Subject: Small long-nose pliers for our electrical and hobby range

Hello,

We sell hand tools to electricians, model makers and households. We need small one-hand long-nose pliers that hold parts in tight places, bend wire loops of different sizes, cut wire and squeeze bare sleeves up to 4 mm across. We expect to sell 200,000 a year. They must cost us no more than €3 each to make, packed.

They go into an existing tool-roll pocket that takes 180 mm in length, 55 mm in width and 12 mm in thickness. They have to slide in shut without snagging. Keep them under 125 g.

The nose should reach at least 40 mm ahead of the joint. Its shut tips may be at most 5 mm wide and 4 mm thick. The tips should open to at least 35 mm, hold a 0.2 mm wire, and rock no more than 0.2 mm across the tool.

Our test squeeze is 300 N on each handle, 25 mm from its end. That must give at least 350 N at the tips. It must also cut a 2.5 mm² solid copper conductor and 1.2 mm soft steel wire anywhere along the cutting edges. Users will squeeze just as hard on wire that won't cut, and that must not bend or loosen anything. We want 10,000 cuts from a pair. Our trade buyers check the cutting edges for at least 55 HRC.

The pliers are used with bare, often oily hands, indoors and from vans. The handles should feel soft and stay put in the hand. They are not for live work, so no insulation rating is needed.

Please send us a proposal.

Regards,
Purchasing, hand tools

## Design

**What the squeeze asks of the levers**

Lengths below run from the pivot axis. The tool may be 180 mm long. I take 55 mm for the nose and 105 mm for the handles, 160 mm in all. The test squeeze then acts at 105 − 25 = 80 mm.

- Tips: 300 × 80 / 55 = 436 N, against 350 N asked. Handles of only 80 mm would put the hand at 55 mm and give 300 N, which is too little.
- Cutting: taking the full tensile strength of hard copper, about 400 MPa, a 2.5 mm² conductor needs 2.5 × 400 = 1,000 N. So the edges must end within 300 × 80 / 1,000 = 24 mm of the pivot.
- Worst load: wire that won't cut, pushed against the joint, sits about 9 mm out. It takes 300 × 80 / 9 = 2,670 N. The pivot carries jaw and hand force together, about 3.0 kN.

**Two levers and how they cross**

| Choice | Taken | Weighed against it |
| --- | --- | --- |
| Joint | Two half-thickness discs, lapped | Box joint, one half through a slot in the other: steadier, but the slotted half must be opened and closed round its partner, which the €3 won't bear |
| Pivot | Flush rivet | M6 bolt and nut: even a thin nut, 3.2 mm high, can snag if it stands proud, and sunk flush it leaves 0.8 mm of a 4 mm disc |
| Cutter | Edges from 8.15 to 16.8 mm | Edges further out: beyond 24 mm the copper isn't cut |
| Return | By hand | Spring: needs a latch to stay shut in the pocket, so two more pieces |

The head is 8 mm thick. Each disc is 16 mm across and 4 mm thick, and turns inside a shoulder of 8.15 mm radius on the other half, 0.15 mm clear. Notches on both sides close at 46°, where each jaw's heel meets the other half's handle. The tips are then 2 × 55 × sin 23° = 43 mm apart. The notch roots on the discs have a 0.75 mm radius, because a sharp root could crack in the quench.

**A nose that is slim but bears the squeeze**

The back of the nose is round, so the place along it sets the size of a wire loop. Shut, it tapers from about 11 mm wide, 32 mm out, to 3.7 by 3.1 mm at the tip. The worst section lies about 7 mm behind the tip load. Counted as a half ellipse 4.8 mm wide and 2.7 mm deep, it bears 440 × 7 / 3.3 = about 930 MPa. Steel at 48 HRC yields near 1,400 MPa.

The tips meet on a 1 mm land. Behind it the gripping faces fall back, by 0.25 mm each at the cutter, so fine wire is held at the very tip. Each jaw has 24 cross grooves, 0.3 mm deep at 0.8 mm pitch. Those of the two jaws are offset by half a pitch.

**Edges that meet, and room for the offcut**

The edges meet head-on, 1.4 mm below one face. A 37° bevel from that face and a 30° pocket floor from the other make a 67° wedge with a 0.1 mm land, which widens to 0.5–0.6 mm next to the joint. Edge and tip lie in one plane with the pivot axis, so they can be ground together.

The pocket takes the offcut but weakens the jaw where it joins its disc. The lower half's disc lies on the pocket's side, so there the pocket goes in only 1.25 mm, with end radii of 4 mm. The upper jaw gives 2 mm, with radii of 2 mm.

**Squeezing sleeves behind the joint**

Seven grooves on each handle's inner face, from 9.5 to 15.2 mm behind the pivot, form the sleeve slot. It is 1.6 mm wide between crests when shut, so the teeth never touch, and a sleeve there gets five to eight times the hand force.

**A pivot that can't clamp itself solid**

The rivet has a shoulder. The lower half turns on a 6.97 mm journal in a 7 mm bore. The 6.03 mm tail is pressed into a 6 mm hole in the upper half, and its end is spread into a countersink. The shoulder stops against the upper disc and leaves 0.01 mm under the head, so spreading the tail doesn't lock the joint. That play rocks the tips by 0.01 × 55 / 12.2 = 0.045 mm each way. Shear in the tail is 3,000 / 28.6 = 105 MPa.

**Handles: the mass limit and the hand**

The steel inside the grip is a rounded section about 6 by 6.6 mm. An 8 mm square bar would add about 35 g and break the 125 g limit. The handle is most stressed near the front of the grip. Counted as an ellipse, it bears 300 × 55 / 23 = about 720 MPa. The handles bow out to 46 mm over the grips, which fills the hand, stays inside the pocket's 55 mm and locks the grips on.

**Materials and processes at 200,000 a year**

| Piece | Count | Material | Process | What it asks of the shape |
| --- | --- | --- | --- | --- |
| Upper half, lower half | 1 each | C45 steel | Drop forge, mill, broach, harden and temper, induction-harden the edges, grind | Parting plane at mid-thickness, 3° draft, rounded sections; teeth, tips and notches straight across; pocket and seats open to a face |
| Rivet | 1 | C10C cold-heading steel | Cold head, grind in one plunge, press in, spread | Steps on one axis, a soft end |
| Grip | 2 | Plasticised PVC | Mould over the primed handle | Even wall, closed end, rounded steel beneath |

Halves cut from plate would need the round nose and handles milled all over. Forging gives those shapes directly, and 400,000 halves a year pay for the dies. The €3 also decides the steel. C45 costs less than chrome-vanadium and has enough carbon for edges above 55 HRC.

One harden and temper brings each half to 48 HRC. Edges left at that should cut copper and soft steel, but hard wire would dent them, and they would be 7 HRC short of the 55 asked. So the edges alone get an induction pass, then a temper at about 160 °C. With 0.42% carbon, the least that C45 may have, fully hardened steel reaches about 20 + 60 × √0.42 = 59 HRC. The temper takes off about 2, which leaves 57 HRC.

The grips are 84 mm long with a 1.3 mm wall. Melt pressing on one side at 1 MPa would push a handle with about 80 × 6.6 × 1 = 530 N, so the mould must support the handle while it fills. There are no bought parts.

**Order of assembly**

1. Finish both halves, then prime the handles and mould on the grips.
2. Cross the halves, lap on lap, with the holes in line.
3. Press the rivet in from the lower half's side until its shoulder seats.
4. Spread the tail flush into the countersink.
5. Oil the joint, work it free, make a test cut, wipe the bare steel with oil and pack.

**Check against the brief**

| Target | Verdict |
| --- | --- |
| Pocket 180 × 55 × 12 mm, no snagging | Met: 160 × 46 × 9.2 mm, rivet flush |
| Under 125 g | Met: about 100 g |
| Nose at least 40 mm | Met: 47 mm from the disc |
| Tips at most 5 × 4 mm | Met: 3.7 × 3.1 mm |
| Opens at least 35 mm | Met: 43 mm |
| 350 N at the tips | Met: 436 N |
| Rock at most 0.2 mm | Met as drawn: about 0.1 mm in all. The limit allows 0.022 mm of play under the head, so the tolerances of journal and seat must be set to stay within that |
| Loops of different sizes | Met by the tapered round nose: 3.7 mm wide at the tip, about 11 mm where it is 32 mm out |
| Hold 0.2 mm wire; squeeze 4 mm sleeves | To be tested |
| Cut copper and soft steel wire | Force is enough: 300 × 80 / 16.8 = 1,430 N at the far end of the edges, against 1,000 N for copper and about 1.13 × 500 = 570 N for soft steel. The cut is to be tested |
| 300 N bends or loosens nothing | Not shown: the lap corners and rivet need the changes below, then to be tested |
| 10,000 cuts | To be tested |
| Edges at least 55 HRC | About 57 HRC worked out for the induction-hardened edges; to be tested |
| Soft handles that stay put | PVC, bonded and locked by the bow; feel, hold in oily hands and one-hand opening to be tested |
| €3 each | Not costed. Served by C45, one rivet, no spring and PVC grips; pieces, dies, assembly and packing must be added up before release |

The weak spots are these:

- **Edge hardness.** The 57 HRC is worked out, not measured, so sample edges must measure at least 55 HRC before release. The cost of the induction pass must be worked out against the €3, and samples must show that its heat doesn't soften the pocket roots.
- **Pocket root.** With uncuttable wire 10 mm out, I estimate about 1,200 MPa at the lower pocket's root, and a life near 20,000 such squeezes. That leaves little to spare, and the 2,670 N case at 9 mm is still to be tested. Its stress and life must be worked out first, and the lower pocket made shallower if they fall short.
- **Sharp corners at the lap.** Small spots where shoulder meets lap are likely to yield under the full squeeze, and the soft rivet will bed in at its journal's rim and under its head. The corners need a radius, with a matching chamfer on the other half's disc, and the rivet a harder journal and head; neither is in the model yet. Endurance samples must show whether the joint stays tight.
- **Grip lip.** The wall thins to about 0.6 mm at the front. If moulding samples tear or lift there, the collar must be thicker.
- **Rust.** Only an oil film protects the bare steel. A damp test must show whether that is enough for vans; if not, the halves need a phosphate finish.

design.py (build123d, millimetres) builds the pieces and their assembly, and ends with product, the parts list, where each made piece names the folder of its shop programs. Its other words: bodies: what moves as one, the first standing still; joins: how the copies of a body hold; joints: a tree, each at 0 in the pose drawn; holds_by: the pair that keeps a setting, or hand, or load; stops: copies that meet at the end of a range; order: each copy with the way it comes from, and how far; show: about six seconds of the product at work; set: formed after fitting; yearly: how many are made in a year; spec: the ratings, loads, sizes and flows of such a product.

FILE: design.py
"""Long-nose pliers, 6 inch, with side cutter and PVC grips."""

from functools import cache
from itertools import pairwise
from math import cos, pi, radians, sin, tan

from build123d import *


# Each half is drawn about the rivet's axis: nose toward +X, jaw on -Y, handle on +Y, lap face at Z 0, disc below it.
LOWER, UPPER = 1, -1  # the face of that half, +Z or -Z, near which its cutting edge lies

# Joint
FACE = 4  # half of the head's thickness
DISC_R = 8
SHOULDER_R = 8.15
OPENING = 46  # the angle of the side notches, which close at full opening
HEEL, SHOULDER = -90 + OPENING / 2, 90 + OPENING / 2  # the directions of the notch's faces, on jaw and handle
ROOT_R = 0.75  # a sharp root of the notch would crack in the quench
SHOULDER_CHAMFER = 0.5  # clears that radius on the other half

# Jaw
NOSE = 55
TIP_LAND = 1
JAW_RELIEF = 0.25  # the gripping face falls back between the tip and the cutter
TEETH, TOOTH_PITCH, TOOTH_DEPTH = 24, 0.8, 0.3

# Cutter
CUTTER_END = 16.8
EDGE_DEPTH, EDGE_LAND = 1.4, 0.1  # edge and tip lie in one plane with the rivet's axis, and shut together
FACE_BEVEL = 37
POCKET_BEVEL = 30  # the floor of the round-ended pocket for the offcut, on the underside
POCKET_DEPTH = {LOWER: 1.25, UPPER: 2}  # into the jaw; less in the lower half, whose disc carries the jaw on that side
POCKET_R = {LOWER: 4, UPPER: 2}  # of its ends
POCKET_START = {LOWER: 10.25, UPPER: 9}  # the centre of its rear end, which blends the edge into the disc

# Crimping slot
CRIMP_GAP = 0.8  # each side of the centre line
CRIMP_START, CRIMP_END = -9.5, -16
CRIMP_TEETH, CRIMP_PITCH, CRIMP_DEPTH = 7, 0.95, 0.4
FLARE, FLARE_END = 17, -30  # the inner face turns away behind the teeth

# Rivet
JOURNAL_D, TAIL_D = 7, 6  # a shoulder rivet: the lower half turns on the larger step
TAIL_FIT = 0.03  # the tail is pressed into the upper half
SINK = 1  # the depth of the 90 degree countersink that the tail's end fills
SEAT_D, SEAT_DEPTH, HEAD_D = 8.5, 1.2, 8.4  # the flat head lies in a counterbore of the lower half
HOLE_CHAMFER = 0.15  # leads the rivet in, and clears the corner at its head or shoulder
PLAY, END_PLAY = 0.03, 0.01  # round the journal and under the head, between ground faces

# Forged bodies and the grip, as sections along X: x, middle y, half width, half thickness, fullness (2 is an ellipse)
DRAFT = 3
GRIP_WALL = 1.3
NOSE_ROWS = [
    (0, 0, 8.4, 7.5, 4.5),
    (5, 0, 9.2, 7, 4.2),
    (8, 0, 9.3, 6.5, 3.8),
    (20, 0, 7.4, 5.1, 3),
    (32, 0, 5.5, 4, 2.6),
    (44, 0, 3.6, 2.8, 2.7),
    (56.5, 0, 1.6, 1.4, 3),
]
NECK_ROWS = [(0, 3.2, 6.4, 7, 5), (-7, 2.9, 5.7, 6, 4.5), (-14, 3.1, 4.3, 4.9, 4), (-19.5, 4.5, 3.1, 4, 3.5)]
BOW_ROWS = [  # the steel inside the grip
    (-25, 7.2, 3.3, 3.3, 3.2),
    (-32, 10.6, 3.3, 3.3, 2.8),
    (-40, 14, 3.2, 3.3, 2.6),
    (-50, 16.9, 3.1, 3.3, 2.6),
    (-60, 18.4, 3, 3.3, 2.6),
    (-70, 19, 2.9, 3.3, 2.6),
    (-80, 18.1, 2.8, 3.3, 2.6),
    (-89, 16.7, 2.6, 3.3, 2.6),
    (-96, 15.9, 2.5, 3.2, 2.6),
]
END_ROWS = [(-99, 15.7, 2.2, 2.9, 2.6), (-100.4, 15.6, 1.5, 1.8, 2.3), (-100.8, 15.6, 0.6, 0.7, 2)]
COLLAR_ROWS = [(-21, 5.6, 3.9, 4.4, 3.6), (-22.2, 6, 4.4, 4.6, 3.5)]
DRIP_ROWS = [(-99.8, 15.7, 3.5, 4.2, 2.6), (-102, 15.5, 2.5, 2.9, 2.3), (-103.6, 15.4, 1.7, 1.8, 2), (-104.7, 15.4, 1.1, 1.1, 2), (-105, 15.4, 0.4, 0.4, 2)]
GRIP_ROWS = COLLAR_ROWS + [(x, y, w + GRIP_WALL, h + GRIP_WALL, n) for x, y, w, h, n in BOW_ROWS] + DRIP_ROWS
AXIS_HEIGHT = max(row[3] for row in GRIP_ROWS)


def polar(radius, angle):
    return Vector(radius, 0).rotate(Axis.Z, angle)


def section(x, middle, wide, high, fullness):
    """A rounded section across X, which leans in by the draft on both sides of the parting plane."""
    lean, points = tan(radians(DRAFT)), []
    for t in (k * pi / 12 for k in range(13)):
        r = (abs(cos(t)) ** fullness + abs(sin(t)) ** fullness) ** (-1 / fullness)
        z = high * r * sin(t)
        points.append((x, middle + (wide - lean * z) * r * cos(t), z))
    tangents = [Vector(0, -lean, way) * high * pi / 12 for way in (1, -1)]
    arch = Edge.make_spline(points, tangents, parameters=list(range(13)), scale=False)
    return Wire([arch, arch.mirror(Plane.XY)])


def flowing(rows):
    """A solid lofted through the rows, with the corners between them rounded off."""
    for _ in range(2):
        between = [[u + t * (v - u) for u, v in zip(a, b)] for a, b in pairwise(rows) for t in (0.25, 0.75)]
        rows = [rows[0], *between[1:-1], rows[-1]]
    return Solid.make_loft([section(*row) for row in rows])


@cache
def nose_body():
    return flowing(NOSE_ROWS)


@cache
def handle_body():
    return flowing(NECK_ROWS + BOW_ROWS + END_ROWS)


def jaw_face(x):
    """The y of the gripping face."""
    return -JAW_RELIEF * (NOSE - TIP_LAND - x) / (NOSE - TIP_LAND - CUTTER_END)


def flare(x):
    """The y of the neck's inner face behind the crimping teeth."""
    return CRIMP_GAP + (CRIMP_END - x) * tan(radians(FLARE))


def jaw_grooves(side):
    """The roots of the grooves; those of the two jaws lie half a pitch apart."""
    first = NOSE - TIP_LAND - TOOTH_PITCH * (0.5 if side == UPPER else 1)
    return [(x, jaw_face(x) - TOOTH_DEPTH) for x in (first - k * TOOTH_PITCH for k in range(TEETH))]


def crimp_grooves():
    return [(CRIMP_START - k * CRIMP_PITCH, CRIMP_GAP + CRIMP_DEPTH) for k in range(CRIMP_TEETH)]


def pocket_floor(side):
    """The y and z of the pocket's floor: on the axis of its round ends, and at its wall."""
    land, slope = FACE - EDGE_DEPTH - EDGE_LAND, tan(radians(POCKET_BEVEL))
    return [(y, side * (land + y * slope)) for y in (POCKET_R[side] - POCKET_DEPTH[side], -POCKET_DEPTH[side])]


def outlines():
    """The machined limits of jaw and handle, seen along the rivet; their backs lie inside these."""
    far, end = 30, DRIP_ROWS[-1][0]
    jaw = [(0, 0), polar(DISC_R / 2, HEEL), polar(far, HEEL), (NOSE, -far), (NOSE, 0), (NOSE - TIP_LAND, 0), (CUTTER_END, -JAW_RELIEF), (CUTTER_END, 0)]
    handle = [(0, CRIMP_GAP), polar(DISC_R / 2, SHOULDER), polar(far, SHOULDER), (end, far), (end, flare(FLARE_END)), (FLARE_END, flare(FLARE_END)), (CRIMP_END, CRIMP_GAP)]
    return jaw, handle


@cache
def lever():
    """What both halves have in common."""
    with BuildPart() as part:
        # Jaw and handle, flat on both faces of the head
        for body, outline in zip((nose_body(), handle_body()), outlines()):
            with BuildPart():
                with BuildSketch():
                    Polygon(*outline, align=None)
                extrude(amount=FACE, both=True)
                add(body, mode=Mode.INTERSECT)

        # Joint disc, and the lap with chamfered shoulders that takes the other half's disc
        with BuildSketch():
            Circle(DISC_R)
        extrude(amount=-FACE)
        with BuildSketch():
            Circle(SHOULDER_R)
            with PolarLocations(SHOULDER_R + SHOULDER_CHAMFER, 2, HEEL):
                Rectangle(2, 2, rotation=135, align=Align.MIN)
        extrude(amount=FACE, mode=Mode.SUBTRACT)
        for angle in (HEEL, SHOULDER):
            fillet(part.edges().sort_by_distance(polar(DISC_R, angle) - (0, 0, FACE / 2))[0], ROOT_R)

        # Crimping teeth
        with BuildSketch():
            with Locations(*crimp_grooves()):
                Rectangle(1, 1, rotation=-135, align=Align.MIN)
        extrude(amount=FACE, both=True, mode=Mode.SUBTRACT)
    return part.part


def half(side):
    with BuildPart() as part:
        add(lever())

        # Gripping teeth
        with BuildSketch():
            with Locations(*jaw_grooves(side)):
                Rectangle(1, 1, rotation=45, align=Align.MIN)
        extrude(amount=FACE, both=True, mode=Mode.SUBTRACT)

        # Cutting edge: a short bevel on the near face
        face, edge = side * FACE, side * (FACE - EDGE_DEPTH)
        with BuildSketch(Plane.YZ.offset(DISC_R)):
            Polygon((0, edge), (0, face), (-EDGE_DEPTH / tan(radians(FACE_BEVEL)), face), align=None)
        extrude(amount=CUTTER_END - DISC_R, mode=Mode.SUBTRACT)

        # and a pocket from the other face, whose floor is the second bevel
        (centre, _), (wall, _) = floor = pocket_floor(side)
        profile = [*floor, (wall, -face), (centre, -face)]
        with BuildPart(mode=Mode.SUBTRACT):
            for x, way in ((POCKET_START[side], -1), (CUTTER_END, 1)):
                with BuildSketch(Plane.YZ.offset(x)) as pocket:
                    Polygon(*profile, align=None)
                revolve(axis=Axis((x, centre, 0), (0, 0, way)), revolution_arc=180)
            extrude(pocket.sketch, amount=CUTTER_END - POCKET_START[side], dir=(-1, 0, 0))
    return part.part


def make_upper_half():
    with BuildPart() as part:
        add(half(UPPER))
        with Locations(-Plane.XY.offset(-FACE)):
            CounterSinkHole(TAIL_D / 2, TAIL_D / 2 + SINK, counter_sink_angle=90)
        CounterSinkHole(TAIL_D / 2, TAIL_D / 2 + HOLE_CHAMFER, counter_sink_angle=90)
    return part.part


def make_lower_half():
    with BuildPart() as part:
        add(half(LOWER))
        with Locations(-Plane.XY.offset(-FACE)):
            CounterBoreHole(JOURNAL_D / 2, SEAT_D / 2, SEAT_DEPTH)
        with Locations(-Plane.XY.offset(SEAT_DEPTH - FACE)):
            CounterSinkHole(JOURNAL_D / 2, JOURNAL_D / 2 + HOLE_CHAMFER, counter_sink_angle=90)
    return part.part


def rivet_profile():
    """Head, journal and shoulder, from the axis to the root of the tail."""
    head, journal, under = HEAD_D / 2, (JOURNAL_D - PLAY) / 2, SEAT_DEPTH - END_PLAY - FACE
    return [(0, -FACE), (head, -FACE), (head, under), (journal, under), (journal, 0), ((TAIL_D + TAIL_FIT) / 2, 0)]


def make_rivet():
    """As set: the tail's end fills the upper half's countersink, flush with the face."""
    with BuildPart() as rivet:
        with BuildSketch(Plane.XZ):
            Polygon(*rivet_profile(), ((TAIL_D + TAIL_FIT) / 2, FACE - SINK + TAIL_FIT / 2), (TAIL_D / 2 + SINK, FACE), (0, FACE), align=None)
        revolve(axis=Axis.Z)
    return rivet.part


@cache
def grip_body():
    return flowing(GRIP_ROWS)


def make_grip():
    with BuildPart() as grip:
        add(grip_body())
        add(lever(), mode=Mode.SUBTRACT)
    return grip.part


if __name__ == "__main__":
    lower = Location((0, 0, AXIS_HEIGHT), (0, 0, 90))
    upper = lower * Rotation(180, 0, 0)
    grip = make_grip()
    assembly = Compound(children=[
        upper * make_upper_half(),  # Upper half-1
        lower * make_lower_half(),  # Lower half-1
        lower * make_rivet(),  # Rivet-1
        upper * grip,  # Grip-1
        lower * grip,  # Grip-2
    ])

product = {
    "name": "Long-nose pliers",
    "yearly": 200000,
    "pieces": {
        "Upper half": {"folder": "upper_half", "material": "steel C45", "finish": "steel"},
        "Lower half": {"folder": "lower_half", "material": "steel C45", "finish": "steel"},
        "Rivet": {"folder": "rivet", "material": "cold-heading steel C10C", "finish": "steel", "set": True},
        "Grip": {"folder": "grip", "material": "PVC", "finish": "#fa5028 plastic"},  # plasticised PVC
    },
    "bodies": {"upper": ["Upper half-1", "Rivet-1", "Grip-1"], "lower": ["Lower half-1", "Grip-2"]},
    "joins": [["Rivet-1", "Upper half-1", "press"], ["Rivet-1", "Upper half-1", "stake"], ["Grip-1", "Upper half-1", "overmould"], ["Grip-2", "Lower half-1", "overmould"]],
    "joints": [{"name": "open", "type": "hinge", "on": "upper", "moves": "lower", "at": [0, 0, AXIS_HEIGHT], "axis": [0, 0, -1], "range": [0, OPENING], "holds_by": "hand"}],
    # Shut, tips and edges meet; open, each jaw's heel meets the other half's shoulder
    "stops": [{"joint": "open", "at": at, "between": ["Lower half-1", "Upper half-1"]} for at in (0, OPENING)],
    "order": [
        # A grip does not slide on: it is moulded in place round its handle, and the bow locks it there
        {"group": "lower", "steps": [{"put": ["Lower half-1"]}, {"put": ["Grip-2"], "from": [0, -1, 0], "travel": 90}]},
        {"group": "upper", "steps": [{"put": ["Upper half-1"]}, {"put": ["Grip-1"], "from": [0, -1, 0], "travel": 90}]},
        {"put": ["@lower"]},
        {"put": ["@upper"], "from": [0, 0, 1], "travel": 15},
        {"put": ["Rivet-1"], "from": [0, 0, -1], "travel": 15},
    ],
    "show": [{"move": {"open": OPENING}, "seconds": 1.5}, {"move": {"open": 0}, "seconds": 1.5}, {"move": {"open": 20}, "seconds": 1.5}, {"move": {"open": 0}, "seconds": 1.5}],
    "spec": {"size": [160, 46, 9.2], "grams": 100, "loads": [{"joint": "open", "newtons": 300}]},
}
